Subject: Axis motor for our heavy robot

Hello,

We build heavy industrial robots and have our motors made under contract. We need an AC servo motor with a holding brake, an absolute encoder and the joint reducer's input gear: 20,000 a year, tested and painted, at a works cost of €450 or less.

It must give 22 N m lasting, 76 N m peak, 4,000 rpm at most, and 4.5 kW at 3,000 rpm, without a fan, in air up to 40 °C. Our amplifier has a 300 V link and gives 28 A lasting, 105 A peak. With the power off, the brake must hold 35 N m. Its supply is 90 V DC, but can sag to 81 V. The encoder needs 20 bits a turn, and must go on counting turns from a 6 V battery. We also want the winding's temperature, without another cable.

The flange is 174 mm square, with a 114.3 mm pilot and four M12 bolts on a 200 mm circle. Behind it, the body must stay within that square at the sides and below. On top, connectors may reach 145 mm from the axis. The length behind the flange may be 300 mm.

The gear has 13 teeth, module 1.75, 20°, shift +0.3. It drives three evenly spaced wheels that lie 145 to 165 mm ahead of the flange, and must fit a 50 mm bore 195 mm deep. The shaft also sees 1,960 N sideways, 53 mm ahead of the flange, and 590 N along its axis. Joints differ in ratio, so the gear must change without opening the motor.

Protection is IP65, with the reducer's lubricant at the front. Mass is 24 kg with the gear; fitters use a hoist. Our cables end in MIL-DTL-5015 plugs, size 22 for power and 10SL for the brake, and a ten-pin encoder plug.

You have the usual motor builder's shop: winding, presses, machining, moulding, heat treatment and electronics, with foundries, forges, extruders and sheet-metal firms as suppliers.

Regards

The designer's answer:

**Torque inside a 174 mm square**

The flange fixes the body's width, so torque has to come from what I can fit inside 174 mm. A casing with 6 mm walls would leave the stator 162 mm across. Torque goes roughly with diameter squared, so an 85 mm stack would have to grow to 85 × (174/162)² = 98 mm. That still fits the 300 mm, but it adds a large casting and a shrink fit to a €450 motor, and puts a joint in the heat's way. I leave the casing out. The eight-sided laminations are the outer wall, clamped between a front ring and a rear bracket by four steel bars. The price is 169 joints between sheets that varnish and paint must seal.

The rotor is 95 mm across and 85 mm long, a volume of 0.60 litre. At 22 N m the shear at its surface is 22 / (2 × 0.00060) = 18 kPa, and at 76 N m it is 63 kPa. The first is reasonable without a fan; the second needs strong magnets close to the gap. I use sixteen N42UH blocks in eight poles, with a 0.7 mm gap at the middle of each.

For the winding I weigh coils that span several teeth against one coil on each of twelve teeth. The spanning coils cross one another at the ends and take length. The single coils stand only 12 mm past the stack. Each has 16 turns of four 1.25 mm wires, 4.9 mm² of copper, so 28 A is 5.7 A/mm². A turn is about 0.25 m, which makes a phase of four coils about 0.08 Ω hot, and the copper loss 3 × 28² × 0.08 = 190 W. The uncased laminations and the flange must carry that away, with the iron loss and the brake coil's 38 W.

Eight poles and twelve slots cog every 15°. I stack the rear half of the rotor face down, which sets it 7.5° off the front half, so the two halves work against each other.

**Carrying the gear's side load**

A pinion cut on the shaft would be stiffest, but changing the ratio would then mean opening the motor. A parallel seat needs clearance to come apart, and the pinion would run out by it. I choose a 1:10 taper with a key. A nut stays on the shaft's M20 nose, and one M8 bolt through the pinion pulls the gear home. At 76 N m the key sees 76 / 0.01445 = 5,260 N even if the taper gives no friction. Over 24 mm of straight side and 3 mm of height that is about 73 MPa.

The front bearing is centred 19 mm behind the flange face, the rear one 213 mm. With 1,960 N at 53 mm ahead, the front takes 1,960 × 266/194 = 2,690 N and the rear 730 N. A 6208 locates the shaft; a 6206 floats at the rear against a wave washer. The shaft's worst plain section is the inner end of the 35 mm seal track: 1,960 N × 57 mm gives 27 MPa. Tripled for the sharp corner there, it is 80 MPa; C45 bears some 200 MPa in endless rotating bending.

The front housing is cast iron. Aluminium would save about 2.5 kg, but with an 80 K rise an 80 mm aluminium bore grows some 0.06 mm more than the bearing, and this bearing sets the gear's position. At the lightly loaded rear I take die-cast aluminium, which gives the connector block and bosses in one shot, and press in a steel sleeve for the bearing. That costs less than a second iron casting with all its machining.

**Holding the arm, and knowing where it is**

The brake could sit at the rear. There its 38 W coil would heat the encoder, and the holding torque would pass through the aluminium bracket and the laminations. At the front it screws straight to the iron housing. Six springs are compressed 3.55 mm at 57.3 N/mm, 1,220 N in all. Two linings with a 53 mm mean radius then hold 2 × 0.35 × 1,220 × 0.053 = 45 N m. Three graded spacers set the 0.25 mm air gap.

A code disc on the motor shaft would save two bearings and a coupling. But the tolerances of stack and castings let the shaft's rear end lie up to 0.7 mm from its place, and the read head stands only 1.6 mm from the glass. So the encoder is a closed unit with its own spindle, driven by a cross-slide coupling with 1.5 mm of end float. Its slit tongues press on their slots, so there is no backlash. A ring magnet on the spindle is counted from the battery. A thermistor on one coil plugs into the encoder's board, so the winding's temperature leaves by the encoder cable.

**What 20,000 a year asks of the shapes**

170 stator and 170 rotor sheets a motor are 3.4 million of each a year, so they are stamped. They have separate dies, which scraps the slug from each stator's bore; interlocked sheets from one die would save that steel. Ring, bracket and encoder base are die-cast with draft and machined where they fit. The front housing is sand-cast with 2.5 mm to machine. The brake hub is sintered, because pressing gives its spline and keyway together. Insulators and cap are moulded. Bearings, seals, magnets, connectors, code disc and read head are bought.

**Closing it round live magnets**

The bearing and the tested brake go into the front housing. The rotor is turned until its spline drops into the brake disc, then pressed home. The wound stator, already clamped to its ring and bracket, slides over the rotor on a quill that holds the shaft's rear centre; otherwise the magnets would pull the rotor against the bore. Four M6 screws from the front close the joint. They need ears on the housing and ring, as a plain octagon would leave them no wall. Encoder and cap follow, then the gear. The leads behind each connector lie in a loop, so it can be lifted off for service.

**Against the brief**

- 22 N m at 28 A, 76 N m at 105 A, 4.5 kW, no fan at 40 °C: to be tested. 4.5 kW at 3,000 rpm needs 14.3 N m.
- 4,000 rpm: to be tested. I estimate up to 287 V peak, close under the 300 V link. The winding's drop under load comes on top, so the torque left at that speed must first be worked out with your amplifier's field weakening.
- Brake, 35 N m: met. With the gap worn to 0.5 mm and springs 10 % weak it holds 38 N m at the lining's least friction of 0.35. A batch at 0.28 would still hold 36 N m when new, but only 30 N m when worn and with weak springs, so I have every batch of linings sampled, and any batch under 0.35 sent back. Release at 81 V: to be tested.
- Encoder: 20 bits met by the bought disc and head; counting on the battery to be tested. The board may reach 100 °C, so it needs 125 °C parts; the JST GH plugs and sockets drawn are rated to 85 °C and must be replaced.
- Winding temperature without another cable: met.
- Flange, pilot, bolts and plugs: met, with 174 mm square, 114.3 mm, four 13.5 mm holes on 200 mm, and receptacles of size 22, size 10SL and ten pins.
- Room: met. 270 of 300 mm behind the flange, 127.5 of 145 mm up to the power connector, sides and underside within the square; ahead, 45 mm across and 177 mm long, in a bore of 50 by 195 mm.
- Gear: met. Full teeth run from 141 to 167 mm ahead, over the wheels' 145 to 165 mm, and the gear changes without opening the motor. With its bolt out the taper still grips, so the fitter needs a puller behind the sleeve.
- Shaft loads: met for strength; the 590 N of thrust puts some 200 N on each of the retainer's three M4 screws, or 500 N with the plate's leverage, and each bears about 5,000 N. At the full side load and 3,000 rpm the front bearing, rated about 30 kN, lasts (30/2.69)³ million turns, or 7,700 hours, and somewhat less when the full thrust pushes forward too; the brief gives no duty cycle to set against that, so I need yours before release. If it asks for more hours, the front bearing must grow.
- IP65: to be tested, above all at the sheet joints and under the cap's rim. An FKM lip seal faces the reducer's lubricant; its life there at 7.3 m/s is to be tested too.
- Hoist: not yet met. There are two M8 lifting holes, and a DIN 580 eyebolt carries 95 kg at 45°, but only with its 20 mm collar fully seated. Both bosses are narrower than that, the rear one 16 mm, and must be widened and faced flat.
- 24 kg: missed. My estimate is 27.4 kg. The stator is 10.9 kg of it, and the iron housing is the next place to save. Before release, either you accept 27.4 kg, or the housing must become aluminium, its hub widened for a steel sleeve round the bearing; as the sleeve weighs about 0.1 kg, that leaves 27.4 − 2.5 + 0.1 = 25.0 kg, and at least another 1.0 kg must come off elsewhere. Two things have to be worked out for that: where this kilogram comes from, and the sleeve's wall. With an 80 K rise the aluminium eases its grip, and a 3 mm sleeve would spring open by some 0.03 mm, half as much as a bare aluminium bore. The model still has the iron housing and none of these savings.
- €450: not costed; parts, assembly, paint and tests must be priced before release. The missing casing, the die-cast rear and the sintered hub serve it; the two sheet dies work against it.

design.py (build123d, millimetres) builds the pieces and their assembly, and ends with product, the parts list, where each made piece names the folder of its shop programs. Its other words: bodies: what moves as one, the first standing still; joins: how the copies of a body hold; joints: a tree, each at 0 in the pose drawn; after: joints that move first; flexible: thin and springy; stops: copies that meet at the end of a range; springs: their two ends; cables: drawn only; order: each copy with the way it comes from, and how far; show: about six seconds of the product at work; stands: false if it is held, hung or bolted down; mounted: what a wall, door or bench holds; part_of: the larger machine; in_place: wound, tied or threaded where it sits; yearly: how many are made in a year; spec: the ratings, loads, sizes and flows of such a product; drives: what moves each axis; tolerances: datums, sizes and fits that matter, by piece. Part 1 of 3:

FILE: design.py
"""AC servo motor for a robot axis: 22 N m, 4,000 rpm, with holding brake, absolute encoder and input gear."""

import math
from functools import cache

from build123d import *


# Pieces are drawn with z along the motor's axis, toward the rear, and y upward. A size that ends in _AT is a
# station: the distance behind the flange face. Angles count from x, as seen from the rear.

# Frame
FRAME = 174  # over the flange and the flats of the body
HALF = FRAME / 2
EDGE_R = 3
EAR = 50  # an ear carries each flat on to here, over its flange screw
EAR_END_AT = 78
TIE_R, TIE_ANGLE = 90, 61.5  # flange screws
LEAD_IN = 0.5
SAND_DRAFT, SAND_POCKET_DRAFT, SAND_STOCK = 1, 2, 2.5
DIE_DRAFT, DIE_CORE_DRAFT, DIE_STOCK = 0.6, 1.5, 0.8
MOULD_DRAFT = 1
PRESS = 0.01  # k5 bearing seats
SLIP = 0.03  # registers and dowels

# Screws: head across, socket, coarse pitch, clearance hole, counterbore
SCREWS = {3: (5.5, 2.5, 0.5, 3.4, 6), 4: (7, 3, 0.7, 4.5, 8), 5: (8.5, 4, 0.8, 5.5, 10), 6: (10, 5, 1, 6.6, 11), 8: (13, 6, 1.25, 9, 15)}
PITCH = {d: row[2] for d, row in SCREWS.items()}
CLEAR = {d: row[3] for d, row in SCREWS.items()}
CBORE = {d: row[4] for d, row in SCREWS.items()}
TAP_DRILL = {3: 2.5, 4: 3.3, 5: 4.2, 6: 5, 8: 6.8}
DRILL_POINT = 140

# Front housing
HOUSING_L = 53
FLANGE_T, FLANGE_D, FLANGE_R = 10, 228, 8
MOUNT_R, MOUNT_D = 100, 13.5  # four M12 bolts
SPOT_D, SPOT_AT = 26, 8.5  # seats an ISO 7089 washer
PILOT_D, PILOT_H = 114.3, 3  # h6 register of the 174 frame
TIE_SINK = 6.5
PAD_W, PAD_TOP = 29, HALF + 0.5
FLANGE_BLEND = 2
FRONT_EYE_X, FRONT_EYE_AT, FRONT_EYE_BOSS = -50.5, 19, 9.5
EYE_THREAD = 15  # M8 lifting eyes
CAVITY_R, FLOOR_AT, CAST_R = 78.5, 6.5, 3
HUB_R, RECESS_R, HUB_HOLE_D = 49.5, 51, 73  # the retainer's recess is turned right across the cast hub's end, into the ribs
RIB_T, RIB_AT, RIB_BOSS_D = 6, 38, 13
REGISTER_D, REGISTER_L, REGISTER_PLAY = 160, 4, 0.08
ORING_CORD, ORING_ROOM, ORING_DEPTH = 1.5, 2.1, 1.15  # the ring is stretched 2 % onto the spigot, and stays there
BRAKE_WAY_D = 12

# Bearings (bore, outside, width) and seal
FRONT_BEARING, FRONT_BEARING_AT = (40, 80, 18), 10  # 6208
REAR_BEARING, REAR_BEARING_AT = (30, 62, 16), 205  # 6206
WAVE_D, WAVE_BORE, WAVE_T, WAVE_H, WAVE_GAP = REAR_BEARING[1], 52.3, 0.7, 2.8, 3  # split, so that it clings in its bore
NEST_D, NEST_PRESS = 68, 0.1  # a steel sleeve lines the rear bearing's nest, and is still tight at 120 C
RETAINER_AT = FRONT_BEARING_AT + FRONT_BEARING[2]
HUB_END_AT = RETAINER_AT - 0.2  # the retainer bears on the outer ring first
SUPPORT_WASHER = (40.1, 50, 2.5)  # DIN 988 S: widens the shaft's shoulder to the 47 that a 6208 needs
SHOULDER_AT = RETAINER_AT + SUPPORT_WASHER[2]
RETAINER_D, RETAINER_T, RETAINER_R, RETAINER_ANGLE, RETAINER_THREAD = 100, 2, 45, 45, 10
SEAL_BORE, SEAL_D, SEAL_W, SEAL_AT = 35, 90, 7, -2

# Stator
SHEET, SHEETS, STACK_AT = 0.5, 170, 112  # each stack is gauged under the press, and made up with a sheet more or less to within 0.25
STACK_L = SHEET * SHEETS
BRACKET_AT = STACK_AT + STACK_L
ROTOR_D, AIR_GAP = 95, 0.7
STATOR_BORE = ROTOR_D + 2 * AIR_GAP
SLOTS, TOOTH_W, TOOTH_TIP, TOOTH_ROOT, SLOT_MOUTH, SLOT_R = 12, 15, 49.5, 75, 3.5, 0.5
SLOT_PITCH = 360 / SLOTS
BAR_D, BAR_R, BAR_ANGLE, BAR_HOLE = 10, 86, 67.5, 10.1  # each bar lies in a corner, behind a tooth
BAR_DOWEL, BAR_SEAT, BAR_STUD, BAR_THREAD, BAR_NECK_D, BAR_NECK_L, BAR_BOSS_D = 4, 6, 13, 17, 6.4, 3, 15
BAR_SOCKET, BAR_SOCKET_L, BAR_PILOT_D, BAR_PILOT_L, BAR_CENTRE_D = 6.1, 4.5, 6.2, 6, 7.5  # for a 6 mm key
BAR_KNURL_D, BAR_KNURL_FROM, BAR_KNURL_L = 10.15, 1.5, 8  # bites into the bare edges of the first sheets, and earths the core
LINER_T, LINER_R, LINER_LIP = 0.25, 0.25, 3.9  # the lips cover the backs of the tooth tips
WEDGE_T, WEDGE_LAP, WEDGE_WEB, WEDGE_TO = 0.8, 3, 1, 77  # the wings shut a slot and lap over the liner's lips, the web parts its two phases
INSULATOR_T, INSULATOR_WALL, INSULATOR_H = 3, 2.2, 11
LINER_L = STACK_L + 2 * INSULATOR_T
END_TURN, COIL_ROOM, COIL_FROM = 9, 0.8, TOOTH_TIP + 1.2
WEDGE_L = LINER_L + 2 * END_TURN + 2
COIL_END_AT = BRACKET_AT + INSULATOR_T + END_TURN
THERMISTOR, THERMISTOR_R, THERMISTOR_ANGLE = (12, 4, 3), 53, BAR_ANGLE + 7 * SLOT_PITCH

# Stator ring
RING_L = STACK_AT - HOUSING_L
RING_ROOM, RING_LIP_T, RING_BORE = 83, 4, 148
HOLLOW_D, HOLLOW_R, HOLLOW_L = 8, 87.2, 35  # cored into each bar's boss from the front, outside the O-ring
SPIGOT_D, SPIGOT_L = REGISTER_D - REGISTER_PLAY, REGISTER_L - 0.5
TIE_THREAD, STUD_THREAD = 18, 19
NUB_X, NUB_W, NUB_L, NUB_TOP = -29, 12, 10, HALF + 0.6  # a low pad on the top flat, behind the joint

# Rear bracket
BRACKET_END_AT = 244
BRACKET_L = BRACKET_END_AT - BRACKET_AT
BRACKET_ROOM, BRACKET_WALL, DIE_R = 83, 4, 1.5
NEST_R, NEST_FROM = 38.5, 7.5  # the rear bearing's hub
NEST_FLOOR = REAR_BEARING_AT + REAR_BEARING[2] + WAVE_H - BRACKET_AT
ENCODER_AT, WELL_R = 228, 45
WELL_FLOOR = ENCODER_AT - BRACKET_AT
BRACKET_SINK, BRACKET_RIB_T, BRACKET_RIB_FROM, SMALL_BOSS_D, SMALL_BOSS_FROM = 7, 3, 29, 8, 16
BLOCK_W, BLOCK_R, BLOCK_TOP, POWER_AT = 42, 6, 106, 222
STEP_W, STEP_AT, STEP_RAMP, STEP_TOP = 62, 231, 30, HALF + 0.8  # the top flat rises beside the block
POWER_WAY, POWER_WAY_R = 36.5, 15
REAR_EYE_X, REAR_EYE_AT, REAR_EYE_D = 54, 223, 16
REAR_EYE_TOP = HALF - 0.5
EYE_DIMPLE_X, EYE_DIMPLE_L = 43.5, 8  # cores the web beside the lifting eye
EARTH_R, EARTH_ANGLE, EARTH_SEAT, EARTH_THREAD, EARTH_TURN = 68, 135, 30, 9, 232
GROMMET_HOLE, GROMMET_R, GROMMET_ANGLE = 6, 57, 270
M4_THREAD, POWER_THREAD, BOARD_THREAD = 11, 10, 8

# Circular receptacles: flange, its thickness, hole spacing, thread, its pitch, barrel, body behind the flange
POWER_PLUG = dict(flange=41.3, t=3, holes=31.8, d=34.9, pitch=1.41, barrel=18, back=8)  # MIL-DTL-5015 size 22
BRAKE_PLUG = dict(flange=25.4, t=2.5, holes=18.3, d=15.9, pitch=1.06, barrel=14.3, back=4.5)  # MIL-DTL-5015 size 10SL
SIGNAL_PLUG = dict(flange=20, t=2, holes=14.5, d=12, pitch=1, barrel=12, back=6)
POWER_PIN_D, POWER_PIN_R, BRAKE_PIN_D, BRAKE_PIN_R, CUP_L = 3.6, 6.7, 1.6, 2.8, 6
BRAKE_PLUG_AT, PLUG_SPACER_T, PLUG_SPACER_BORE = 37.5, 4, 17
PLUG_GASKET_T, PLUG_GASKET_SET = 0.6, 0.5  # free, and as clamped
BRAKE_THREAD = 6
POWER_SEAT = BLOCK_TOP + PLUG_GASKET_SET
BRAKE_SEAT = PAD_TOP + PLUG_SPACER_T + 2 * PLUG_GASKET_SET

# Rotor: 22 N m at 28 A and 78 N m at 105 A, with the magnets at 100 C; crowned poles and the skew keep cogging to 0.3 N m
POLES, KEY_ANGLE = 8, 141
CROWN_R, SKEW = 39, 7.5  # the rear half of the core is stacked face down, and so stands half a cogging pitch off the front half
MAGNET, MAGNET_R, MAGNET_ROWS = (6, 25, 42), 41.2, 2  # shorter than the lowest half stack, so that the rivets clamp only sheets
POCKET, POCKET_CORNER = (6.2, 26.2), 0.5
VENT_D, VENT_R, RIVET_D, RIVET_HOLE, RIVET_R, RIVET_ANGLE = 12, 31, 4, 4.1, 34, 45
POLE_ANGLE, ROW_SHEETS = 180 / POLES + SKEW / 2, SHEETS // MAGNET_ROWS
END_PLATE_D, END_PLATE_BORE, END_PLATE_T = 92, 45.2, 1.5

# Shaft
TAPER_D, TAPER, TAPER_FROM_AT, TAPER_TO_AT = 32, 0.1, -22, -80  # 1:10 shaft end
NOSE_D, NOSE_PITCH, NOSE_AT, NOSE_NECK_D, NOSE_NECK_L = 20, 1.5, -103, 17.6, 2.5  # M20 x 1.5
TRACK_AT, TRACK_RAMP = -9, 3
JOURNAL_AT, CENTRE_D = 4.3, 8
GUIDE_D = FRONT_BEARING[0] - 0.1  # the journal's nose guides the rotor until the brake's spline is in mesh
CORE_BORE, KNURL_RISE, COLLAR_D, COLLAR_L = 45, 0.05, 52, 4
COLLAR_AT = STACK_AT - END_PLATE_T - COLLAR_L
SEAT_END_AT = BRACKET_AT + END_PLATE_T + 1.5
ABUTMENT_D, STUB_D, STUB_FROM_AT, SHAFT_END_AT = 36, 20, 221.5, 226.5
CLIP_T, CLIP_SLOT, CLIP_DEPTH = 1.75, 1.85, 1.25  # DIN 471 for 40 and 45
KEY_W, KEY_H, KEY_ROOM = 8, 7, 0.3  # DIN 6885
GEAR_KEY_L, GEAR_KEY_AT, GEAR_KEY_FLOOR = 32, -53, 10.5
HUB_KEY_L, HUB_KEY_FLOOR = 22, CORE_BORE / 2 - 4

# Brake: 1,220 N of springs hold 45 N m at a friction of 0.35, and 36 N m at 0.28. The coil, hot and at 81 V, pulls 1,340 N across 0.5,
# twice the new gap, against 1,250 N of the strongest springs
BRAKE_AT, BRAKE_D, BRAKE_BORE, BRAKE_L = 35, 136, 65, 30
GROOVE_IN_R, GROOVE_OUT_R, GROOVE_DEPTH = 42, 55, 23
BRAKE_R = 61.5  # springs, spacers and screws share one circle
SPRING_ANGLE, SPACER_ANGLE, BRAKE_SCREW_ANGLE = 15, 45, 105
SPRINGS, SPRING_D, SPRING_WIRE, SPRING_COILS, SPRING_FREE, SPRING_HOLE, SPRING_DEPTH = 6, 9, 1.8, 5, 19.8, 9.5, 16
BRAKE_SINK, BRAKE_SEAT_THREAD, SPACER_THREAD = 13, 12, 12
COIL_WAY_W, COIL_WAY_DEPTH, COIL_LEAD_DEPTH = 8, 20, 18  # open to the pole face, so that the coil goes in with its leads on
BRAKE_GAP, ARMATURE_T, PLATE_T, PLATE_BORE = 0.25, 6.8, 4.8, 90  # graded spacers set the gap within 0.05
DISC_D, DISC_T, LINING_BORE, LINING_T = 112, 2, 100, 1.5
SPACER_D, SPACER_BORE, SPACER_EDGE, NOTCH_W = 9, 5.3, 0.3, 9.3
SPLINES, SPLINE_ROOT_R, SPLINE_TIP_R, SPLINE_ROOT_W, SPLINE_TIP_W, SPLINE_PLAY, SPLINE_R = 20, 28.5, 31, 5.6, 3.6, 0.15, 0.6
BRAKE_HUB_AT, BRAKE_HUB_L, SPLINE_LEAD = 52, 26, 1  # the teeth enter the disc 5.5 before the front bearing begins to press
POLE_AT = BRAKE_AT + BRAKE_L
ARMATURE_AT = POLE_AT + BRAKE_GAP
LINING_AT = ARMATURE_AT + ARMATURE_T
DISC_AT = LINING_AT + LINING_T
PLATE_AT = DISC_AT + DISC_T + LINING_T
SPACER_L = PLATE_AT - POLE_AT
SPRING_L = SPRING_DEPTH + BRAKE_GAP
HUB_KEY_AT = BRAKE_HUB_AT + BRAKE_HUB_L / 2
CLIP_GROOVES = [(FRONT_BEARING_AT - CLIP_SLOT, FRONT_BEARING[0]), (BRAKE_HUB_AT - CLIP_SLOT, CORE_BORE), (BRAKE_HUB_AT + BRAKE_HUB_L, CORE_BORE)]

# Input gear, measured from its motor end
GEAR_AT, SLEEVE_D, SLEEVE_L, CONE_L, CONE_R = -33, 45, 79, 8, 3
GEAR_L = 135
GEAR_FLATS, GEAR_FLAT_L = 36, 11
RUN_OUT_D, RUN_OUT_Z = 8.5, 36  # the keyway ends in this hole
TEETH, MODULE, SHIFT, BACKLASH, TEETH_FROM, HOB_R = 13, 1.75, 0.3, 0.1, 108, 40
PINION_D = MODULE * (TEETH + 2 + 2 * SHIFT)
GEAR_SEAT_L, GEAR_ROOM_D, GEAR_ROOM_L = 45, 27, 81.5
NUT_D, NUT_L, NUT_BORE_L, NUT_RELIEF_D, NUT_RELIEF_L, NUT_FLATS, NUT_FLAT_L = 25, 33.5, 25, 20.5, 2.5, 22, 7
SEAL_WASHER = (8.7, 14, 1)

# Encoder
TONGUE_W, TONGUE_H, TONGUE_L, SLOT_DEPTH, SLIDER_T, SLIDER_FLOAT = 4, 4.2, 19, 4.5, 2, 0.75  # cross-slide coupling
TONGUE_SLIT, TONGUE_NECK, TONGUE_LAND, TONGUE_FIT = 1.2, 3.6, 1.4, 0.05  # each tongue is two lips that press on their slot with 65 N, and slide with 26 N
TONGUE_BAND = 0.015  # plus or minus, ISO 286 JS9 on the slots and js9 over the lands: the lips are always 0.02 to 0.08 tight
BASE_D, BASE_T, BASE_PILOT_D, BASE_PILOT_L, BASE_H, BASE_WALL = 86, 3, 40, 3, 31, 2.5
BASE_SCREW_R, BASE_SCREW_ANGLE, CHAMBER_D, CHAMBER_H, BASE_LIP_D = 38, 45, 24, 8.7, 14
SMALL_BEARING, SMALL_BEARING_Z, SMALL_BOSS_R = (8, 16, 5), 10.5, 11  # 688
SMALL_WAVE = (12.8, 15.6, 0.2, 0.9)  # bore, outside, sheet and fitted height of the washer that spreads the outer rings with 20 N
SPINDLE_D, SMALL_SEAT_D = SMALL_BEARING[0] - SLIP, SMALL_BEARING[1] + SLIP  # rings and hub are bonded under that preload
SMALL_BEARING_PITCH = SMALL_BEARING[2] + SMALL_WAVE[3]
SMALL_BEARING_END = SMALL_BEARING_Z + SMALL_BEARING_PITCH + SMALL_BEARING[2]
SPINDLE_HEAD_L, SPINDLE_NECK_D = 6, 10
GLASS_D, GLASS_BORE, GLASS_T, GLASS_SEAT_D, GLASS_SEAT_Z, GLASS_HUB_L = 44, 14, 1, 24, 3.4, 5.5
TURN_MAGNET = (SMALL_BEARING[0], 12, 3)  # two sensors on the battery count its turns
SPINDLE_Z = SHAFT_END_AT + 2 * SLIDER_FLOAT + SLIDER_T - ENCODER_AT
SPINDLE_END = SMALL_BEARING_END + GLASS_HUB_L + TURN_MAGNET[2]
READ_HEAD, READ_HEAD_R, READ_HEAD_SCREW_Y, READ_HEAD_HOLE, READ_HEAD_WAY = (12, 22, 3.6), 19.5, 8.5, 2.2, (4.5, 11.5, 1)
BOARD_D, BOARD_T, BOARD_SCREW_R, BOARD_SCREW_ANGLE, BOARD_HOLE, POST_D = 62, 1.6, 27, 60, 3.2, 7
BOARD_AT = ENCODER_AT + BASE_H
HEADER_R, HEADER_DEPTH, HEADER_H, HEADER_PITCH, HEADER_ENDS = 25, 4.05, 4.25, 1.25, 4.5  # JST GH
SIGNAL_WAYS, SENSOR_WAYS, READ_HEAD_WAYS, INNER_HEADER_R = 6, 2, 7, 9.5

# Cap
GASKET_T, GASKET_SET, GASKET_W = 2, 1.3, 6  # closed-cell foam, free and as the cap's collars let it be squeezed
CAP_AT = BRACKET_END_AT + GASKET_SET
CAP_HALF, CAP_RIM = HALF - 0.4, 9.5
CAP_H, CUP_HALF, CAP_WALL, CAP_R = 24.5, 56, 2.5, 3
CAP_SCREW_R, CAP_SCREW_ANGLE, CAP_WELL_D, CAP_BOSS_D, CAP_COLLAR_D = 85, 22.5, 8, 14, 7.5
GASKET_HOLE = CAP_COLLAR_D + 0.3
SIGNAL_Y, SIGNAL_BOSS_D, SIGNAL_BOSS_L, SIGNAL_SCREW_D, SIGNAL_SCREW_L, SIGNAL_PILOT_D = 71, 5, 9, 2.2, 9.5, 1.8

# Rating label, on a dark film that bridges the edges of the sheets
LABEL, LABEL_AT, LABEL_R = (51, 52, 0.2), 167, 1
FILM, FILM_AT = (66, 60, 0.2), 165


def polar(r, angle):
    return r * math.cos(math.radians(angle)), r * math.sin(math.radians(angle))


def turned(point, angle):
    (c, s), (x, y) = polar(1, angle), point
    return x * c - y * s, x * s + y * c


def lean(height, degrees):
    return height * math.tan(math.radians(degrees))


def taper_r(station):
    return (TAPER_D - TAPER * (TAPER_FROM_AT - station)) / 2


def corner_points(count, r, first):
    return [polar(r, first + k * 360 / count) for k in range(count)]


def plug_holes(plug):
    return corner_points(4, plug["holes"] / math.sqrt(2), 45)


def profile(points, radii=None):
    """A half section (r, z) to revolve about z; radii maps a point's place in the list to its fillet."""
    with BuildSketch(Plane.XZ) as half:
        with BuildLine():
            Polyline(points, close=True)
        make_face()
        for k, radius in (radii or {}).items():
            fillet(half.vertices().sort_by_distance((*points[k], 0))[0], radius)
    return half.sketch


def tube(bore, outside, length, edge=0):
    r, s = bore / 2, outside / 2
    if not edge:
        return profile([(r, 0), (s, 0), (s, length), (r, length)])
    return profile([(r, 0), (s - edge, 0), (s, edge), (s, length - edge), (s - edge, length), (r, length)])


def drill_depth(d, thread):
    return thread + 2 * PITCH[d]


def tapped_hole(d, thread, dowel=None):
    """A blind tapped hole that runs down from z = 0, perhaps under a dowel seat (d, depth)."""
    core, depth = TAP_DRILL[d] / 2, drill_depth(d, thread)
    mouth = [(d / 2, 0)]
    if dowel:
        mouth = [(dowel[0] / 2 + LEAD_IN, 0), (dowel[0] / 2, -LEAD_IN), (dowel[0] / 2, -dowel[1]), (d / 2, -dowel[1])]
    with BuildPart() as hole:
        revolve(profile([(0, 0), *mouth, (d / 2, -thread), (core, -thread), (core, -depth), (0, -depth - lean(core, 90 - DRILL_POINT / 2))]), Axis.Z)
    return hole.part


def level(z, down=False):
    """A work plane square to the axis; holes run down from it, or up if it faces down."""
    return Plane((0, 0, z), x_dir=(1, 0, 0), z_dir=(0, 0, -1 if down else 1))


def top(height, z, x=0):
    """A work plane that faces upward, with its y toward the front."""
    return Plane((x, height, z), x_dir=(1, 0, 0), z_dir=(0, 1, 0))


def from_front(points, z):
    return [Location((x, y, z), (180, 0, 0)) for x, y in points]


def from_rear(points, z):
    return [Location((x, y, z)) for x, y in points]


def octagon(half, radius=EDGE_R):
    with BuildSketch() as outline:
        RegularPolygon(half, 8, major_radius=False, rotation=22.5)
        fillet(outline.vertices(), radius)
    return outline.sketch


def eared_octagon():
    side = lean(HALF, 22.5)
    quarter = [(HALF, side), (EAR, HALF + side - EAR), (EAR, HALF)]
    with BuildSketch() as outline:
        Polygon([turned(p, 90 * k) for k in range(4) for p in quarter], align=None)
        fillet(outline.vertices(), EDGE_R)
    return outline.sketch


def room_outline(half, bosses):
    """The eight-sided room in a die casting, less the bosses (place, d) in its corners."""
    with BuildSketch() as outline:
        RegularPolygon(half, 8, major_radius=False, rotation=22.5)
        for place, d in bosses:
            with Locations(place):
                Circle(d / 2, mode=Mode.SUBTRACT)
        fillet(outline.vertices(), 2 * DIE_R)
    return outline.sketch


MOUNTS = corner_points(4, MOUNT_R, 45)
TIES = corner_points(4, TIE_R, TIE_ANGLE)
BARS = corner_points(4, BAR_R, BAR_ANGLE)
HOLLOWS = corner_points(4, HOLLOW_R, BAR_ANGLE)
RETAINER_SCREWS = corner_points(3, RETAINER_R, RETAINER_ANGLE)
BRAKE_SCREWS = corner_points(3, BRAKE_R, BRAKE_SCREW_ANGLE)
SPACERS = corner_points(3, BRAKE_R, SPACER_ANGLE)
SPRING_PLACES = corner_points(SPRINGS, BRAKE_R, SPRING_ANGLE)
RIVETS = corner_points(4, RIVET_R, RIVET_ANGLE)
VENTS = corner_points(POLES, VENT_R, POLE_ANGLE)
BASE_SCREWS = corner_points(4, BASE_SCREW_R, BASE_SCREW_ANGLE)
BOARD_SCREWS = corner_points(3, BOARD_SCREW_R, BOARD_SCREW_ANGLE)
READ_HEAD_SCREWS = [(READ_HEAD_R, side * READ_HEAD_SCREW_Y) for side in (1, -1)]
CAP_SCREWS = corner_points(4, CAP_SCREW_R, CAP_SCREW_ANGLE)
SIGNAL_SCREWS = [(x, SIGNAL_Y + y) for x, y in plug_holes(SIGNAL_PLUG)]
EARTH = polar(EARTH_R, EARTH_ANGLE)
GROMMET = polar(GROMMET_R, GROMMET_ANGLE)
TOOTH_ANGLES = [BAR_ANGLE + k * SLOT_PITCH for k in range(SLOTS)]


# ---------------------------------------------------------------- housings

HOUSING_FRONT_CUT = [(FLANGE_D / 2, 0), (PILOT_D / 2, 0), (PILOT_D / 2, LEAD_IN - PILOT_H), (PILOT_D / 2 - LEAD_IN, -PILOT_H),
                     (SEAL_D / 2 + LEAD_IN, -PILOT_H), (SEAL_D / 2, 2 * LEAD_IN - PILOT_H), (SEAL_D / 2, SEAL_AT + SEAL_W), (HUB_HOLE_D / 2, SEAL_AT + SEAL_W)]
HOUSING_REAR_CUT = [(REGISTER_D / 2 + ORING_ROOM, HOUSING_L), (REGISTER_D / 2 + ORING_ROOM, HOUSING_L - ORING_DEPTH),
                    (REGISTER_D / 2 + 0.3, HOUSING_L - ORING_DEPTH), (REGISTER_D / 2, HOUSING_L - ORING_DEPTH - 0.3), (REGISTER_D / 2, HOUSING_L - REGISTER_L),
                    (BRAKE_D / 2 + LEAD_IN, HOUSING_L - REGISTER_L), (BRAKE_D / 2 + LEAD_IN, RIB_AT), (BRAKE_D / 2, RIB_AT - LEAD_IN), (BRAKE_D / 2, BRAKE_AT),
                    (RECESS_R, BRAKE_AT), (RECESS_R, HUB_END_AT), (FRONT_BEARING[1] / 2 + LEAD_IN, HUB_END_AT), (FRONT_BEARING[1] / 2, HUB_END_AT - LEAD_IN),
                    (FRONT_BEARING[1] / 2, FRONT_BEARING_AT), (HUB_HOLE_D / 2, FRONT_BEARING_AT)]


@cache
def front_housing_casting():
    """Sand casting with its machining stock; the flask parts at the flange face."""
    end, hub_end, nose = HOUSING_L + SAND_STOCK, HUB_END_AT + SAND_STOCK, -PILOT_H - SAND_STOCK
    core_r = HUB_HOLE_D / 2 - SAND_STOCK
    with BuildSketch() as flange:
        Rectangle(FRAME, FRAME)
        Circle(FLANGE_D / 2, mode=Mode.INTERSECT)
        fillet(flange.vertices(), FLANGE_R)
    with BuildSketch() as eye_boss:
        with Locations((FRONT_EYE_X - FRONT_EYE_BOSS, HALF)):
            RectangleRounded(2 * FRONT_EYE_BOSS + 16, 30, EDGE_R, align=(Align.MIN, Align.MAX))
    with BuildPart() as boss:
        extrude(eye_boss.sketch, FRONT_EYE_AT + FRONT_EYE_BOSS, taper=SAND_DRAFT)
        fillet(boss.edges().group_by(Axis.Z)[-1], EDGE_R - 1)
    with BuildPart() as blend:
        extrude(offset(eared_octagon(), FLANGE_BLEND), FLANGE_T)
        extrude(eared_octagon(), 2 * FLANGE_T, taper=SAND_DRAFT)
        fillet(blend.faces().filter_by(Plane.XY).sort_by(Axis.Z)[1].inner_wires()[0].edges(), FLANGE_BLEND)
        extrude(flange.sketch, 2 * FLANGE_T, taper=SAND_DRAFT, mode=Mode.INTERSECT)
    with BuildPart() as room:
        floor_r, hub_foot_r = CAVITY_R - lean(end - FLOOR_AT, SAND_POCKET_DRAFT), HUB_R + lean(hub_end - FLOOR_AT, SAND_POCKET_DRAFT)
        revolve(profile([(0, nose), (core_r - lean(nose, SAND_POCKET_DRAFT), nose), (core_r, 0), (core_r + lean(hub_end, SAND_POCKET_DRAFT), hub_end),
                         (HUB_R, hub_end), (hub_foot_r, FLOOR_AT), (floor_r, FLOOR_AT), (CAVITY_R, end), (0, end)], {5: CAST_R, 6: CAST_R}), Axis.Z)
        with BuildSketch(level(FLOOR_AT - 1)) as ribs:
            with PolarLocations(BRAKE_R, 3, BRAKE_SCREW_ANGLE):
                Circle(RIB_BOSS_D / 2 + 1)
                Rectangle(CAVITY_R - BRAKE_R + 2, RIB_T + 2, align=(Align.MIN, Align.CENTER))
                Rectangle(BRAKE_R - HUB_R + 3, RIB_BOSS_D + 2, align=(Align.MAX, Align.CENTER))
            fillet([v for v in ribs.vertices() if BRAKE_R + 2 < math.hypot(v.X, v.Y) < BRAKE_R + RIB_BOSS_D], CAST_R)
        extrude(amount=RIB_AT - FLOOR_AT + 1, taper=SAND_POCKET_DRAFT, mode=Mode.SUBTRACT)
    with BuildPart() as casting:
        extrude(flange.sketch, FLANGE_T, taper=SAND_DRAFT)
        fillet(casting.edges().group_by(Axis.Z)[-1], CAST_R)
        extrude(flange.sketch, SAND_STOCK, dir=(0, 0, -1), taper=SAND_DRAFT)
        extrude(eared_octagon(), end, taper=SAND_DRAFT)
        add([blend.part, boss.part])
        pilot_r = PILOT_D / 2 + SAND_STOCK
        revolve(profile([(0, 0), (pilot_r + 5, 0), (pilot_r + 5, -SAND_STOCK), (pilot_r + lean(PILOT_H, 5), -SAND_STOCK), (pilot_r, nose), (0, nose)], {3: 2}), Axis.Z)
        with BuildSketch() as pad:
            with Locations((0, PAD_TOP + SAND_STOCK)):
                Trapezoid(PAD_W + 8, 8, 60, align=(Align.CENTER, Align.MAX))
        extrude(amount=end, taper=SAND_DRAFT)
        add(room.part, mode=Mode.SUBTRACT)
    return casting.part


def make_front_housing():
    outside = FLANGE_D / 2 + 5
    with BuildPart() as housing:
        add(front_housing_casting())
        revolve(profile([(0, -10), (outside, -10), (outside, 0), *HOUSING_FRONT_CUT[1:], *HOUSING_REAR_CUT[::-1],
                         (outside, HOUSING_L), (outside, HOUSING_L + 10), (0, HOUSING_L + 10)]), Axis.Z, mode=Mode.SUBTRACT)
        with BuildSketch(top(PAD_TOP, HOUSING_L / 2)):
            Rectangle(2 * PAD_W, 2 * HOUSING_L)
        extrude(amount=2 * SAND_STOCK, mode=Mode.SUBTRACT)
        with Locations(from_front(MOUNTS, 0)):
            CounterSinkHole(MOUNT_D / 2, MOUNT_D / 2 + LEAD_IN, FLANGE_T + 1, 90)
        with BuildSketch(level(SPOT_AT)):
            with Locations(MOUNTS):
                Circle(SPOT_D / 2)
        extrude(amount=HOUSING_L, mode=Mode.SUBTRACT)
        with Locations(from_front(TIES, 0)):
            CounterBoreHole(CLEAR[6] / 2, CBORE[6] / 2, TIE_SINK, HOUSING_L)
        with Locations(from_rear(RETAINER_SCREWS, HUB_END_AT)):
            add(tapped_hole(4, RETAINER_THREAD), mode=Mode.SUBTRACT)
        with Locations(from_rear(BRAKE_SCREWS, BRAKE_AT)):
            add(tapped_hole(5, BRAKE_SEAT_THREAD), mode=Mode.SUBTRACT)
        with Locations(top(HALF, FRONT_EYE_AT, FRONT_EYE_X)):
            add(tapped_hole(8, EYE_THREAD), mode=Mode.SUBTRACT)
        with Locations(top(PAD_TOP, BRAKE_PLUG_AT)):
            Hole(BRAKE_WAY_D / 2, PAD_TOP - CAVITY_R + 3)
            with Locations(plug_holes(BRAKE_PLUG)):
                add(tapped_hole(3, BRAKE_THREAD), mode=Mode.SUBTRACT)
    return housing.part


RING_FRONT_CUT = [(FLANGE_D / 2, 0), (SPIGOT_D / 2, 0), (SPIGOT_D / 2, LEAD_IN - SPIGOT_L),
                  (SPIGOT_D / 2 - LEAD_IN, -SPIGOT_L), (RING_BORE / 2 - 1, -SPIGOT_L)]
CORED_D, CORED_L = 6, 20  # lead cast into the bosses for M8 and M6 clearance holes
TIE_CORED_D, TIE_CORED_L, SMALL_CORED_D, SMALL_CORED_L = 4.8, 21, 3, 9  # leads for M6 and M4 threads


def core_pin(d, length, draft=DIE_CORE_DRAFT):
    """The room of a die's pin, which runs down from z = 0."""
    with BuildPart() as pin:
        Cone(d / 2 - lean(length, draft), d / 2, length, align=(Align.CENTER, Align.CENTER, Align.MAX))
    return pin.part


@cache
def stator_ring_casting():
    """Die casting with its machining stock; the die parts at the front face."""
    end, nose = RING_L + DIE_STOCK, -SPIGOT_L - DIE_STOCK
    with BuildPart() as room:
        extrude(level(end) * room_outline(RING_ROOM, [(p, BAR_BOSS_D) for p in BARS]), RING_LIP_T - end, taper=DIE_CORE_DRAFT)
        fillet(room.edges().group_by(Axis.Z)[0], DIE_R)
    with BuildPart() as nub:
        with BuildSketch(top(NUB_TOP, 0, NUB_X)):
            SlotOverall(2 * NUB_L, NUB_W, rotation=90)
        extrude(amount=-2)
        fillet(nub.edges().group_by(Axis.Y)[-1], 0.5)
        split(bisect_by=level(-DIE_STOCK), keep=Keep.TOP)
    with BuildPart() as casting:
        extrude(octagon(HALF), end, taper=DIE_DRAFT)
        extrude(eared_octagon(), EAR_END_AT - HOUSING_L, taper=DIE_DRAFT)
        extrude(eared_octagon(), -DIE_STOCK)
        add(nub.part)
        spigot_r = REGISTER_D / 2 + DIE_STOCK / 2
        revolve(profile([(0, 0), (spigot_r + 3, 0), (spigot_r + 3, -DIE_STOCK), (spigot_r + lean(SPIGOT_L, 3), -DIE_STOCK), (spigot_r, nose), (0, nose)], {3: 1}), Axis.Z)
        add(room.part, mode=Mode.SUBTRACT)
        revolve(profile([(0, nose), (RING_BORE / 2, nose), (RING_BORE / 2 - lean(RING_LIP_T - nose, 3), RING_LIP_T), (0, RING_LIP_T)]), Axis.Z, mode=Mode.SUBTRACT)
        for places, pin in ((from_rear(BARS, end), core_pin(CORED_D, CORED_L)), (from_front(TIES, -DIE_STOCK), core_pin(TIE_CORED_D, TIE_CORED_L, 1)),
                            (from_front(HOLLOWS, -DIE_STOCK), core_pin(HOLLOW_D, HOLLOW_L, 1))):
            with Locations(places):
                add(pin, mode=Mode.SUBTRACT)
    return casting.part


def make_stator_ring():
    with BuildPart() as ring:
        add(stator_ring_casting())
        revolve(profile([*RING_FRONT_CUT, (RING_BORE / 2 - 1, -10), (FLANGE_D / 2, -10)]), Axis.Z, mode=Mode.SUBTRACT)
        split(bisect_by=level(RING_L), keep=Keep.BOTTOM)
        with Locations(from_front(TIES, 0)):
            add(tapped_hole(6, TIE_THREAD), mode=Mode.SUBTRACT)
        with Locations(from_rear(BARS, RING_L)):
            add(tapped_hole(8, STUD_THREAD, dowel=(BAR_D, BAR_DOWEL)), mode=Mode.SUBTRACT)
    return ring.part


NEST_CUT = [(NEST_D / 2 + 2 * LEAD_IN, NEST_FROM - LEAD_IN), (NEST_D / 2, NEST_FROM + LEAD_IN), (NEST_D / 2, NEST_FLOOR),
            (BASE_PILOT_D / 2, NEST_FLOOR), (BASE_PILOT_D / 2, WELL_FLOOR - LEAD_IN)]
WELL_CUT = [(WELL_R - 1, WELL_FLOOR + 2), (WELL_R - 1, WELL_FLOOR), (BASE_PILOT_D / 2 + LEAD_IN, WELL_FLOOR), (BASE_PILOT_D / 2, WELL_FLOOR - LEAD_IN)]


@cache
def rear_bracket_room():
    """The room for the coil ends and leads, round the bearing's hub, with its bosses and ribs."""
    front, end, floor, skin = -DIE_STOCK, BRACKET_L + DIE_STOCK, BRACKET_L - BRACKET_WALL, DIE_STOCK / 2
    tower_r, tower_from = WELL_R + BRACKET_WALL, WELL_FLOOR - BRACKET_WALL
    with BuildPart() as room:
        extrude(level(front) * room_outline(BRACKET_ROOM, [(p, BAR_BOSS_D) for p in BARS]), floor - front, taper=DIE_CORE_DRAFT)
        fillet(room.edges().group_by(Axis.Z)[-1], DIE_R)
        revolve(profile([(0, NEST_FROM), (NEST_R, NEST_FROM), (NEST_R + 0.7, tower_from), (tower_r, tower_from), (tower_r + 0.6, floor),
                         (tower_r + 4, floor), (tower_r + 4, end), (0, end)], {2: DIE_R, 3: 2 * DIE_R, 4: DIE_R}), Axis.Z, mode=Mode.SUBTRACT)
        for places, start, d in ((BASE_SCREWS, SMALL_BOSS_FROM, SMALL_BOSS_D), (CAP_SCREWS, EARTH_SEAT + 2, SMALL_BOSS_D + 1), ([EARTH], EARTH_SEAT - skin, SMALL_BOSS_D)):
            with Locations(from_rear(places, start)):
                Cone(d / 2, d / 2 + lean(end - start, 2), end - start, align=(Align.CENTER, Align.CENTER, Align.MIN), mode=Mode.SUBTRACT)
        with BuildSketch(level(BRACKET_RIB_FROM)):
            with PolarLocations((tower_r + BAR_R) / 2, 4, BAR_ANGLE):
                Rectangle(BAR_R - WELL_R, BRACKET_RIB_T)
        extrude(amount=end - BRACKET_RIB_FROM, taper=-2, mode=Mode.SUBTRACT)
    return room.part


@cache
def rear_bracket_casting():
    """Die casting with its machining stock; a slide from above forms the connector block and the lifting boss."""
    front, end, skin = -DIE_STOCK, BRACKET_L + DIE_STOCK, DIE_STOCK / 2
    nest_r, block_z, block_foot = NEST_D / 2 - skin, POWER_AT - BRACKET_AT, HALF - 1
    with BuildPart() as eye:
        with BuildSketch(top(REAR_EYE_TOP, REAR_EYE_AT - BRACKET_AT, REAR_EYE_X)):
            SlotCenterPoint((-REAR_EYE_D, 0), (0, 0), REAR_EYE_D)
        extrude(amount=-2 * REAR_EYE_D, taper=-DIE_CORE_DRAFT)
        fillet(eye.edges().group_by(Axis.Y)[-1], 1)
    with BuildPart() as step:
        with BuildSketch(top(STEP_TOP, STEP_AT - BRACKET_AT)):
            Rectangle(STEP_W, BRACKET_L, align=(Align.CENTER, Align.MAX))
        extrude(amount=-2, taper=STEP_RAMP - 90)
    with BuildPart() as casting:
        extrude(octagon(HALF), end + 2 * DIE_R, taper=DIE_DRAFT)
        extrude(octagon(HALF), front)
        with BuildSketch(top(block_foot, block_z)):
            RectangleRounded(BLOCK_W + 0.5, BLOCK_W + 0.5, BLOCK_R)
        extrude(amount=BLOCK_TOP + skin - block_foot, taper=MOULD_DRAFT)
        fillet(casting.edges(Select.NEW), DIE_R)
        add(eye.part)
        fillet(casting.edges(Select.NEW), DIE_R)
        add(step.part)
        split(bisect_by=level(end), keep=Keep.BOTTOM)
        with BuildSketch(top(BLOCK_TOP + skin, block_z)):
            RectangleRounded(POWER_WAY, POWER_WAY, POWER_WAY_R)
        extrude(amount=BRACKET_ROOM - BLOCK_TOP - 3, taper=DIE_CORE_DRAFT, mode=Mode.SUBTRACT)
        add(rear_bracket_room(), mode=Mode.SUBTRACT)
        revolve(profile([(0, NEST_FROM), (nest_r, NEST_FROM), (nest_r - 0.5, NEST_FLOOR - skin), (BASE_PILOT_D / 2 - skin, NEST_FLOOR - skin),
                         (BASE_PILOT_D / 2 - 2 * skin, WELL_FLOOR + skin), (WELL_R, WELL_FLOOR + skin), (WELL_R + 0.6, end), (0, end)], {2: 1, 5: 1}), Axis.Z, mode=Mode.SUBTRACT)
        for places, pin in ((top(REAR_EYE_TOP, REAR_EYE_AT - BRACKET_AT, REAR_EYE_X), core_pin(CORED_D, EYE_THREAD + 3)),
                            (top(REAR_EYE_TOP, REAR_EYE_AT - BRACKET_AT, EYE_DIMPLE_X), core_pin(CORED_D, EYE_DIMPLE_L, 3)),
                            (from_rear(CAP_SCREWS, end) + from_rear(BASE_SCREWS, WELL_FLOOR + skin), core_pin(SMALL_CORED_D, SMALL_CORED_L)),
                            (from_rear(BARS, end) + from_front(BARS, front), core_pin(CORED_D, end - BRACKET_L / 2)),
                            (from_rear(BARS, end), core_pin(CBORE[6] - DIE_STOCK, BRACKET_SINK)), (from_front(BARS, front), core_pin(BAR_D - DIE_STOCK, BAR_SEAT))):
            with Locations(places):
                add(pin, mode=Mode.SUBTRACT)
    return casting.part


def make_rear_bracket():
    with BuildPart() as bracket:
        add(rear_bracket_casting())
        split(bisect_by=level(0), keep=Keep.TOP)
        split(bisect_by=level(BRACKET_L), keep=Keep.BOTTOM)
        split(bisect_by=top(BLOCK_TOP, 0), keep=Keep.BOTTOM)
        revolve(profile([(0, NEST_FROM - LEAD_IN), *NEST_CUT, *WELL_CUT[-2::-1], (0, WELL_FLOOR + 2)]), Axis.Z, mode=Mode.SUBTRACT)
        with Locations(from_rear(BARS, BRACKET_L)):
            CounterBoreHole(CLEAR[6] / 2, CBORE[6] / 2, BRACKET_SINK, BRACKET_L)
        with Locations(from_front(BARS, 0)):
            CounterSinkHole(BAR_D / 2, BAR_D / 2 + LEAD_IN, BAR_SEAT, 90)
        with Locations(from_rear(CAP_SCREWS, BRACKET_L), from_rear(BASE_SCREWS, WELL_FLOOR)):
            add(tapped_hole(4, M4_THREAD), mode=Mode.SUBTRACT)
        with Locations(from_front([EARTH], EARTH_SEAT)):
            Cylinder(SMALL_BOSS_D / 2 + 1, 1, align=(Align.CENTER, Align.CENTER, Align.MIN), mode=Mode.SUBTRACT)
            add(tapped_hole(4, EARTH_THREAD), mode=Mode.SUBTRACT)
        with Locations(from_rear([GROMMET], BRACKET_L)):
            Hole(GROMMET_HOLE / 2, BRACKET_WALL + 1)
        with Locations(top(REAR_EYE_TOP, REAR_EYE_AT - BRACKET_AT, REAR_EYE_X)):
            add(tapped_hole(8, EYE_THREAD), mode=Mode.SUBTRACT)
        with Locations(top(BLOCK_TOP, POWER_AT - BRACKET_AT)):
            with Locations(plug_holes(POWER_PLUG)):
                add(tapped_hole(3, POWER_THREAD), mode=Mode.SUBTRACT)
    return bracket.part


BEARING_SLEEVE_L = NEST_FLOOR - NEST_FROM
BEARING_SLEEVE_INSIDE = [(REAR_BEARING[1] / 2 + 2 * LEAD_IN, 0), (REAR_BEARING[1] / 2, 4 * LEAD_IN), (REAR_BEARING[1] / 2, BEARING_SLEEVE_L)]
BEARING_SLEEVE_OUTSIDE = [(NEST_D / 2 - LEAD_IN, BEARING_SLEEVE_L), ((NEST_D + NEST_PRESS) / 2, BEARING_SLEEVE_L - 2 * LEAD_IN), ((NEST_D + NEST_PRESS) / 2, 0)]


def make_bearing_sleeve():
    """Drawn as pressed in: its bore is finished in the bracket, true to the encoder's register."""
    with BuildPart() as sleeve:
        revolve(profile([*BEARING_SLEEVE_INSIDE, *BEARING_SLEEVE_OUTSIDE]), Axis.Z)
    return sleeve.part


@cache
def cap_room():
    shelf, roof = CAP_RIM - CAP_WALL, CAP_H - CAP_WALL
    with BuildPart() as room:
        extrude(room_outline(CAP_HALF - CAP_WALL, [(p, CAP_BOSS_D) for p in CAP_SCREWS]), shelf, taper=MOULD_DRAFT)
        extrude(octagon(CUP_HALF - CAP_WALL, 2 * CAP_R), roof, taper=2 * MOULD_DRAFT)
        fillet(room.faces().sort_by(Axis.Z)[-1].edges(), 1)
        with Locations(from_rear(SIGNAL_SCREWS, CAP_RIM - SIGNAL_BOSS_L)):
            Cone(SIGNAL_BOSS_D / 2, SIGNAL_BOSS_D / 2 + 0.1, SIGNAL_BOSS_L, align=(Align.CENTER, Align.CENTER, Align.MIN), mode=Mode.SUBTRACT)
    return room.part


def make_cap():
    with BuildPart() as cap:
        extrude(octagon(CAP_HALF), CAP_RIM, taper=MOULD_DRAFT)
        fillet(cap.edges().group_by(Axis.Z)[-1], 1.5)
        extrude(octagon(CUP_HALF, 2 * CAP_R + CAP_WALL), CAP_H, taper=2 * MOULD_DRAFT)
        fillet(cap.edges().group_by(Axis.Z)[-1], CAP_R)
        fillet(cap.faces().filter_by(Plane.XY).sort_by(Axis.Z)[1].inner_wires()[0].edges(), 1.5)
        add(cap_room(), mode=Mode.SUBTRACT)
        for places, d, depth in ((CAP_SCREWS, CAP_WELL_D, CAP_RIM - CAP_WALL), (CAP_SCREWS, CLEAR[4], CAP_RIM), ([(0, SIGNAL_Y)], SIGNAL_PLUG["d"] + 0.3, CAP_WALL),
                                 (SIGNAL_SCREWS, SIGNAL_PILOT_D - 0.1, SIGNAL_BOSS_L - 1.2)):
            with Locations(from_rear(places, CAP_RIM)):
                Cone(d / 2, d / 2 + lean(depth, MOULD_DRAFT / 2), depth, align=(Align.CENTER, Align.CENTER, Align.MAX), mode=Mode.SUBTRACT)
        with Locations(from_rear(CAP_SCREWS, -GASKET_SET)):
            add(ring(CLEAR[4], CAP_COLLAR_D, GASKET_SET))  # collars take the screws' force off the foam
    return cap.part


def gasket_window():
    """Corners (x, y, radius) of the cap gasket's window: cut off inside each screw."""
    half, inside = CAP_HALF - GASKET_W, CAP_SCREW_R - CAP_BOSS_D / 2
    across = (half - inside * math.cos(math.pi / 8)) / math.sin(math.pi / 8)
    return [(*turned((inside, side * across), CAP_SCREW_ANGLE + 45 * k), EDGE_R) for k in range(8) for side in (-1, 1)]


def make_cap_gasket():
    with BuildSketch() as window:
        Polygon([p[:2] for p in gasket_window()], align=None)
        fillet(window.vertices(), EDGE_R)
    with BuildPart() as gasket:
        with BuildSketch():
            add(octagon(CAP_HALF))
            add(window.sketch, mode=Mode.SUBTRACT)
            with Locations(CAP_SCREWS):
                Circle(GASKET_HOLE / 2, mode=Mode.SUBTRACT)
        extrude(amount=GASKET_T)
    return gasket.part


def make_bearing_retainer():
    with BuildPart() as retainer:
        with BuildSketch():
            Circle(RETAINER_D / 2)
            Circle(HUB_HOLE_D / 2, mode=Mode.SUBTRACT)
            with Locations(RETAINER_SCREWS):
                Circle(CLEAR[4] / 2, mode=Mode.SUBTRACT)
        extrude(amount=RETAINER_T)
    return retainer.part


def make_connector_spacer():
    with BuildPart() as spacer:
        with BuildSketch():
            RectangleRounded(BRAKE_PLUG["flange"], BRAKE_PLUG["flange"], 2)
        extrude(amount=PLUG_SPACER_T, taper=MOULD_DRAFT)
        for places, d in (([(0, 0)], PLUG_SPACER_BORE), (plug_holes(BRAKE_PLUG), CLEAR[3])):
            with Locations(places):
                Cone(d / 2 + lean(PLUG_SPACER_T, MOULD_DRAFT), d / 2, PLUG_SPACER_T, align=(Align.CENTER, Align.CENTER, Align.MIN), mode=Mode.SUBTRACT)
    return spacer.part


def sticker(size):
    with BuildPart() as film:
        with BuildSketch():
            RectangleRounded(size[0], size[1], LABEL_R)
        extrude(amount=size[2])
    return film.part


def make_rating_label():
    return sticker(LABEL)


def make_label_film():
    return sticker(FILM)


# ---------------------------------------------------------------- stator

def slot_side(inset=0):
    """Where a slot, which lies along x, meets the tooth above it: (along the tooth, across it) as a point."""
    return lambda along, across: turned((along, -across - inset), SLOT_PITCH / 2)


def slot_corners():
    """One winding slot along x, with its mouth run on into the bore."""
    beside, half = slot_side(), math.radians(SLOT_PITCH / 2)
    lip = ((TOOTH_TIP - SLOT_MOUTH / 2 * math.sin(half)) / math.cos(half), SLOT_MOUTH / 2)
    upper = [(STATOR_BORE / 2 - 2, SLOT_MOUTH / 2), lip, beside(TOOTH_TIP, TOOTH_W / 2), beside(TOOTH_ROOT, TOOTH_W / 2)]
    return [(x, -y) for x, y in upper] + [(TOOTH_ROOT / math.cos(half), 0)] + upper[::-1]


def slots(first_tooth=0):
    with BuildSketch() as slot:
        Polygon(slot_corners(), align=None)
        fillet(slot.vertices(), SLOT_R)
    with BuildSketch() as pattern:
        with PolarLocations(0, SLOTS, first_tooth + SLOT_PITCH / 2):
            add(slot.sketch)
    return pattern.sketch


def make_stator_sheet():
    with BuildPart() as sheet:
        with BuildSketch():
            add(octagon(HALF))
            Circle(STATOR_BORE / 2, mode=Mode.SUBTRACT)
            add(slots(BAR_ANGLE), mode=Mode.SUBTRACT)
            with Locations(BARS):
                Circle(BAR_HOLE / 2, mode=Mode.SUBTRACT)
        extrude(amount=SHEET)
    return sheet.part


def liner_path(inset):
    """Corners of the slot liner's face that lies so far inside the slot's wall."""
    beside = slot_side(inset)
    upper = [beside(TOOTH_TIP + inset, TOOTH_W / 2 + LINER_LIP - inset), beside(TOOTH_TIP + inset, TOOTH_W / 2), beside(TOOTH_ROOT - inset, TOOTH_W / 2)]
    return [(x, -y) for x, y in upper] + [((TOOTH_ROOT - inset) / math.cos(math.radians(SLOT_PITCH / 2)), 0)] + upper[::-1]


def make_slot_liner():
    outer, inner = liner_path(0), liner_path(LINER_T)
    with BuildPart() as liner:
        with BuildSketch():
            with BuildLine():
                FilletPolyline(outer, radius=LINER_R + LINER_T)
                FilletPolyline(inner, radius=LINER_R)
                Line(outer[0], inner[0])
                Line(outer[-1], inner[-1])
            make_face()
        extrude(amount=LINER_L)
    return liner.part

def wedge_corners():
    """The slot wedge's section, in a slot that lies along x."""
    beside, half, seat = slot_side(), math.radians(SLOT_PITCH / 2), TOOTH_TIP + LINER_T
    edge, web = TOOTH_W / 2 + LINER_LIP - WEDGE_LAP, WEDGE_WEB / 2
    upper = [beside(seat, edge), beside(seat + WEDGE_T, edge), ((seat + WEDGE_T - web * math.sin(half)) / math.cos(half), web), (WEDGE_TO, web)]
    return [(seat / math.cos(half), 0)] + [(x, -y) for x, y in upper] + upper[::-1]


def make_slot_wedge():
    with BuildPart() as wedge:
        with BuildSketch():
            Polygon(wedge_corners(), align=None)
        extrude(amount=WEDGE_L)
    return wedge.part


def make_end_insulator():
    def rim(half):
        with BuildSketch() as outline:
            RegularPolygon(half, SLOTS, major_radius=False, rotation=SLOT_PITCH / 2)
        return outline.sketch

    with BuildPart() as insulator:
        extrude(rim(TOOTH_ROOT + INSULATOR_WALL), INSULATOR_H, taper=MOULD_DRAFT)
        extrude(rim(TOOTH_ROOT), INSULATOR_T, mode=Mode.SUBTRACT)
        extrude(level(INSULATOR_T) * rim(TOOTH_ROOT), INSULATOR_H, taper=-MOULD_DRAFT, mode=Mode.SUBTRACT)
        with BuildSketch():  # a finger lies on each tooth
            with PolarLocations(COIL_FROM - INSULATOR_WALL, SLOTS):
                Rectangle(TOOTH_ROOT - COIL_FROM + INSULATOR_WALL, TOOTH_W, align=(Align.MIN, Align.CENTER))
        extrude(amount=INSULATOR_T)
        with BuildSketch(level(INSULATOR_T)):  # and its horn keeps the end turns out of the bore
            with PolarLocations(COIL_FROM - INSULATOR_WALL / 2, SLOTS):
                Rectangle(INSULATOR_WALL, TOOTH_W)
        extrude(amount=INSULATOR_H - INSULATOR_T, taper=MOULD_DRAFT)
    return insulator.part


def make_stator_coil():
    """The wire round one tooth, which lies along x; z = 0 is the middle of the stack."""
    with BuildPart() as coil:
        for along in (COIL_FROM, TOOTH_ROOT - COIL_ROOM):
            half = lean(along, SLOT_PITCH / 2) - COIL_ROOM
            with BuildSketch(Plane.YZ.offset(along)):
                RectangleRounded(2 * half, LINER_L + 2 * END_TURN, END_TURN - 2)
        loft(ruled=True)
        Box(FRAME, TOOTH_W + 2 * LINER_T, LINER_L, mode=Mode.SUBTRACT)
    return coil.part


BAR_L = STACK_L + 2 * BAR_DOWEL
BAR_STUD_END = [(4 - LEAD_IN - 0.3, -BAR_STUD), (4, LEAD_IN + 0.3 - BAR_STUD), (4, -BAR_NECK_L)]
BAR_KNURL_Z = BAR_DOWEL + BAR_KNURL_FROM
BAR_DOWEL_END = [((BAR_D - SLIP) / 2 - 0.3, 0), ((BAR_D - SLIP) / 2, 0.3), ((BAR_D - SLIP) / 2, BAR_DOWEL + 1)]
BAR_SHANK = [(BAR_KNURL_D / 2, BAR_KNURL_Z), (BAR_KNURL_D / 2, BAR_KNURL_Z + BAR_KNURL_L), (BAR_D / 2, BAR_KNURL_Z + BAR_KNURL_L + LEAD_IN),
             (BAR_D / 2, BAR_L - BAR_KNURL_Z), *[(r, BAR_L - z) for r, z in BAR_DOWEL_END[::-1]]]


def make_stack_bar():
    with BuildPart() as bar:
        revolve(profile([(0, -BAR_STUD), *BAR_STUD_END, (BAR_NECK_D / 2, -BAR_NECK_L), (BAR_NECK_D / 2, 0), *BAR_DOWEL_END, *BAR_SHANK, (0, BAR_L)]), Axis.Z)
        with Locations((0, 0, BAR_L)):
            add(tapped_hole(6, BAR_THREAD), mode=Mode.SUBTRACT)
            CounterSinkHole(BAR_PILOT_D / 2, BAR_CENTRE_D / 2, BAR_PILOT_L, 60)
        with BuildSketch(level(BAR_L)):
            RegularPolygon(BAR_SOCKET / 2, 6, major_radius=False)
        extrude(amount=-BAR_SOCKET_L, mode=Mode.SUBTRACT)
    return bar.part


# ---------------------------------------------------------------- rotor

def shaft_outline():
    """(r, z) from the threaded nose to the coupling, without grooves."""
    front, rear, hub, core = (FRONT_BEARING[0] + PRESS) / 2, (REAR_BEARING[0] + PRESS) / 2, (CORE_BORE - SLIP) / 2, (CORE_BORE + KNURL_RISE) / 2
    return [(NOSE_D / 2 - 1, NOSE_AT), (NOSE_D / 2, NOSE_AT + 1), (NOSE_D / 2, TAPER_TO_AT), (taper_r(TAPER_TO_AT) - LEAD_IN, TAPER_TO_AT),
            (taper_r(TAPER_TO_AT + LEAD_IN), TAPER_TO_AT + LEAD_IN), (TAPER_D / 2, TAPER_FROM_AT), (TAPER_D / 2, TRACK_AT - TRACK_RAMP),
            (SEAL_BORE / 2, TRACK_AT), (SEAL_BORE / 2, JOURNAL_AT - LEAD_IN), (GUIDE_D / 2 - LEAD_IN, JOURNAL_AT - LEAD_IN), (GUIDE_D / 2, JOURNAL_AT),
            (GUIDE_D / 2, FRONT_BEARING_AT - CLIP_SLOT), (front, FRONT_BEARING_AT), (front, SHOULDER_AT),
            (hub - 0.3, SHOULDER_AT), (hub, SHOULDER_AT + 0.3), (hub, COLLAR_AT - 3.5), (COLLAR_D / 2, COLLAR_AT),
            (COLLAR_D / 2, COLLAR_AT + COLLAR_L), (core, COLLAR_AT + COLLAR_L), (core, SEAT_END_AT - 1), (core - LEAD_IN, SEAT_END_AT), (ABUTMENT_D / 2, SEAT_END_AT),
            (ABUTMENT_D / 2, REAR_BEARING_AT), (rear, REAR_BEARING_AT), (rear, STUB_FROM_AT - LEAD_IN), (rear - LEAD_IN, STUB_FROM_AT), (STUB_D / 2, STUB_FROM_AT),
            (STUB_D / 2, SHAFT_END_AT - LEAD_IN), (STUB_D / 2 - LEAD_IN, SHAFT_END_AT)]


KEYWAYS = [(GEAR_KEY_AT, GEAR_KEY_L, GEAR_KEY_FLOOR), (HUB_KEY_AT, HUB_KEY_L, HUB_KEY_FLOOR)]


def key_plane(station, floor):
    return Plane((floor, 0, station), x_dir=(0, 0, 1), z_dir=(1, 0, 0))


def make_shaft():
    """z is the station; the keyways look along x."""
    with BuildPart() as shaft:
        centre = lean(CENTRE_D / 2, 60)
        revolve(profile([(0, NOSE_AT + centre), (CENTRE_D / 2, NOSE_AT), *shaft_outline(), (CENTRE_D / 2, SHAFT_END_AT), (0, SHAFT_END_AT - centre)]), Axis.Z)
        revolve(Pos(Z=TAPER_TO_AT - NOSE_NECK_L) * tube(NOSE_NECK_D, TAPER_D, NOSE_NECK_L), Axis.Z, mode=Mode.SUBTRACT)
        for station, d in CLIP_GROOVES:
            revolve(Pos(Z=station) * tube(d - 2 * CLIP_DEPTH, COLLAR_D, CLIP_SLOT), Axis.Z, mode=Mode.SUBTRACT)
        for station, length, floor in KEYWAYS:
            with BuildSketch(key_plane(station, floor)):
                SlotOverall(length, KEY_W)
            extrude(amount=KEY_H, mode=Mode.SUBTRACT)
        with Locations((0, 0, SHAFT_END_AT)):
            Box(2 * STUB_D, TONGUE_W, 2 * SLOT_DEPTH, mode=Mode.SUBTRACT)
    return shaft.part


def make_rotor_sheet():
    with BuildPart() as sheet:
        with BuildSketch():
            with PolarLocations(ROTOR_D / 2 - CROWN_R, POLES, POLE_ANGLE):
                Circle(CROWN_R)
            Circle(CORE_BORE / 2, mode=Mode.SUBTRACT)
            with PolarLocations(MAGNET_R, POLES, POLE_ANGLE):
                RectangleRounded(*POCKET, POCKET_CORNER, mode=Mode.SUBTRACT)
            with Locations(VENTS):
                Circle(VENT_D / 2, mode=Mode.SUBTRACT)
            with Locations(RIVETS):
                Circle(RIVET_HOLE / 2, mode=Mode.SUBTRACT)
        extrude(amount=SHEET)
    return sheet.part


def make_rotor_end_plate():
    with BuildPart() as plate:
        with BuildSketch():
            Circle(END_PLATE_D / 2)
            Circle(END_PLATE_BORE / 2, mode=Mode.SUBTRACT)
            with Locations(RIVETS):
                Circle(RIVET_HOLE / 2, mode=Mode.SUBTRACT)
        extrude(amount=END_PLATE_T)
    return plate.part
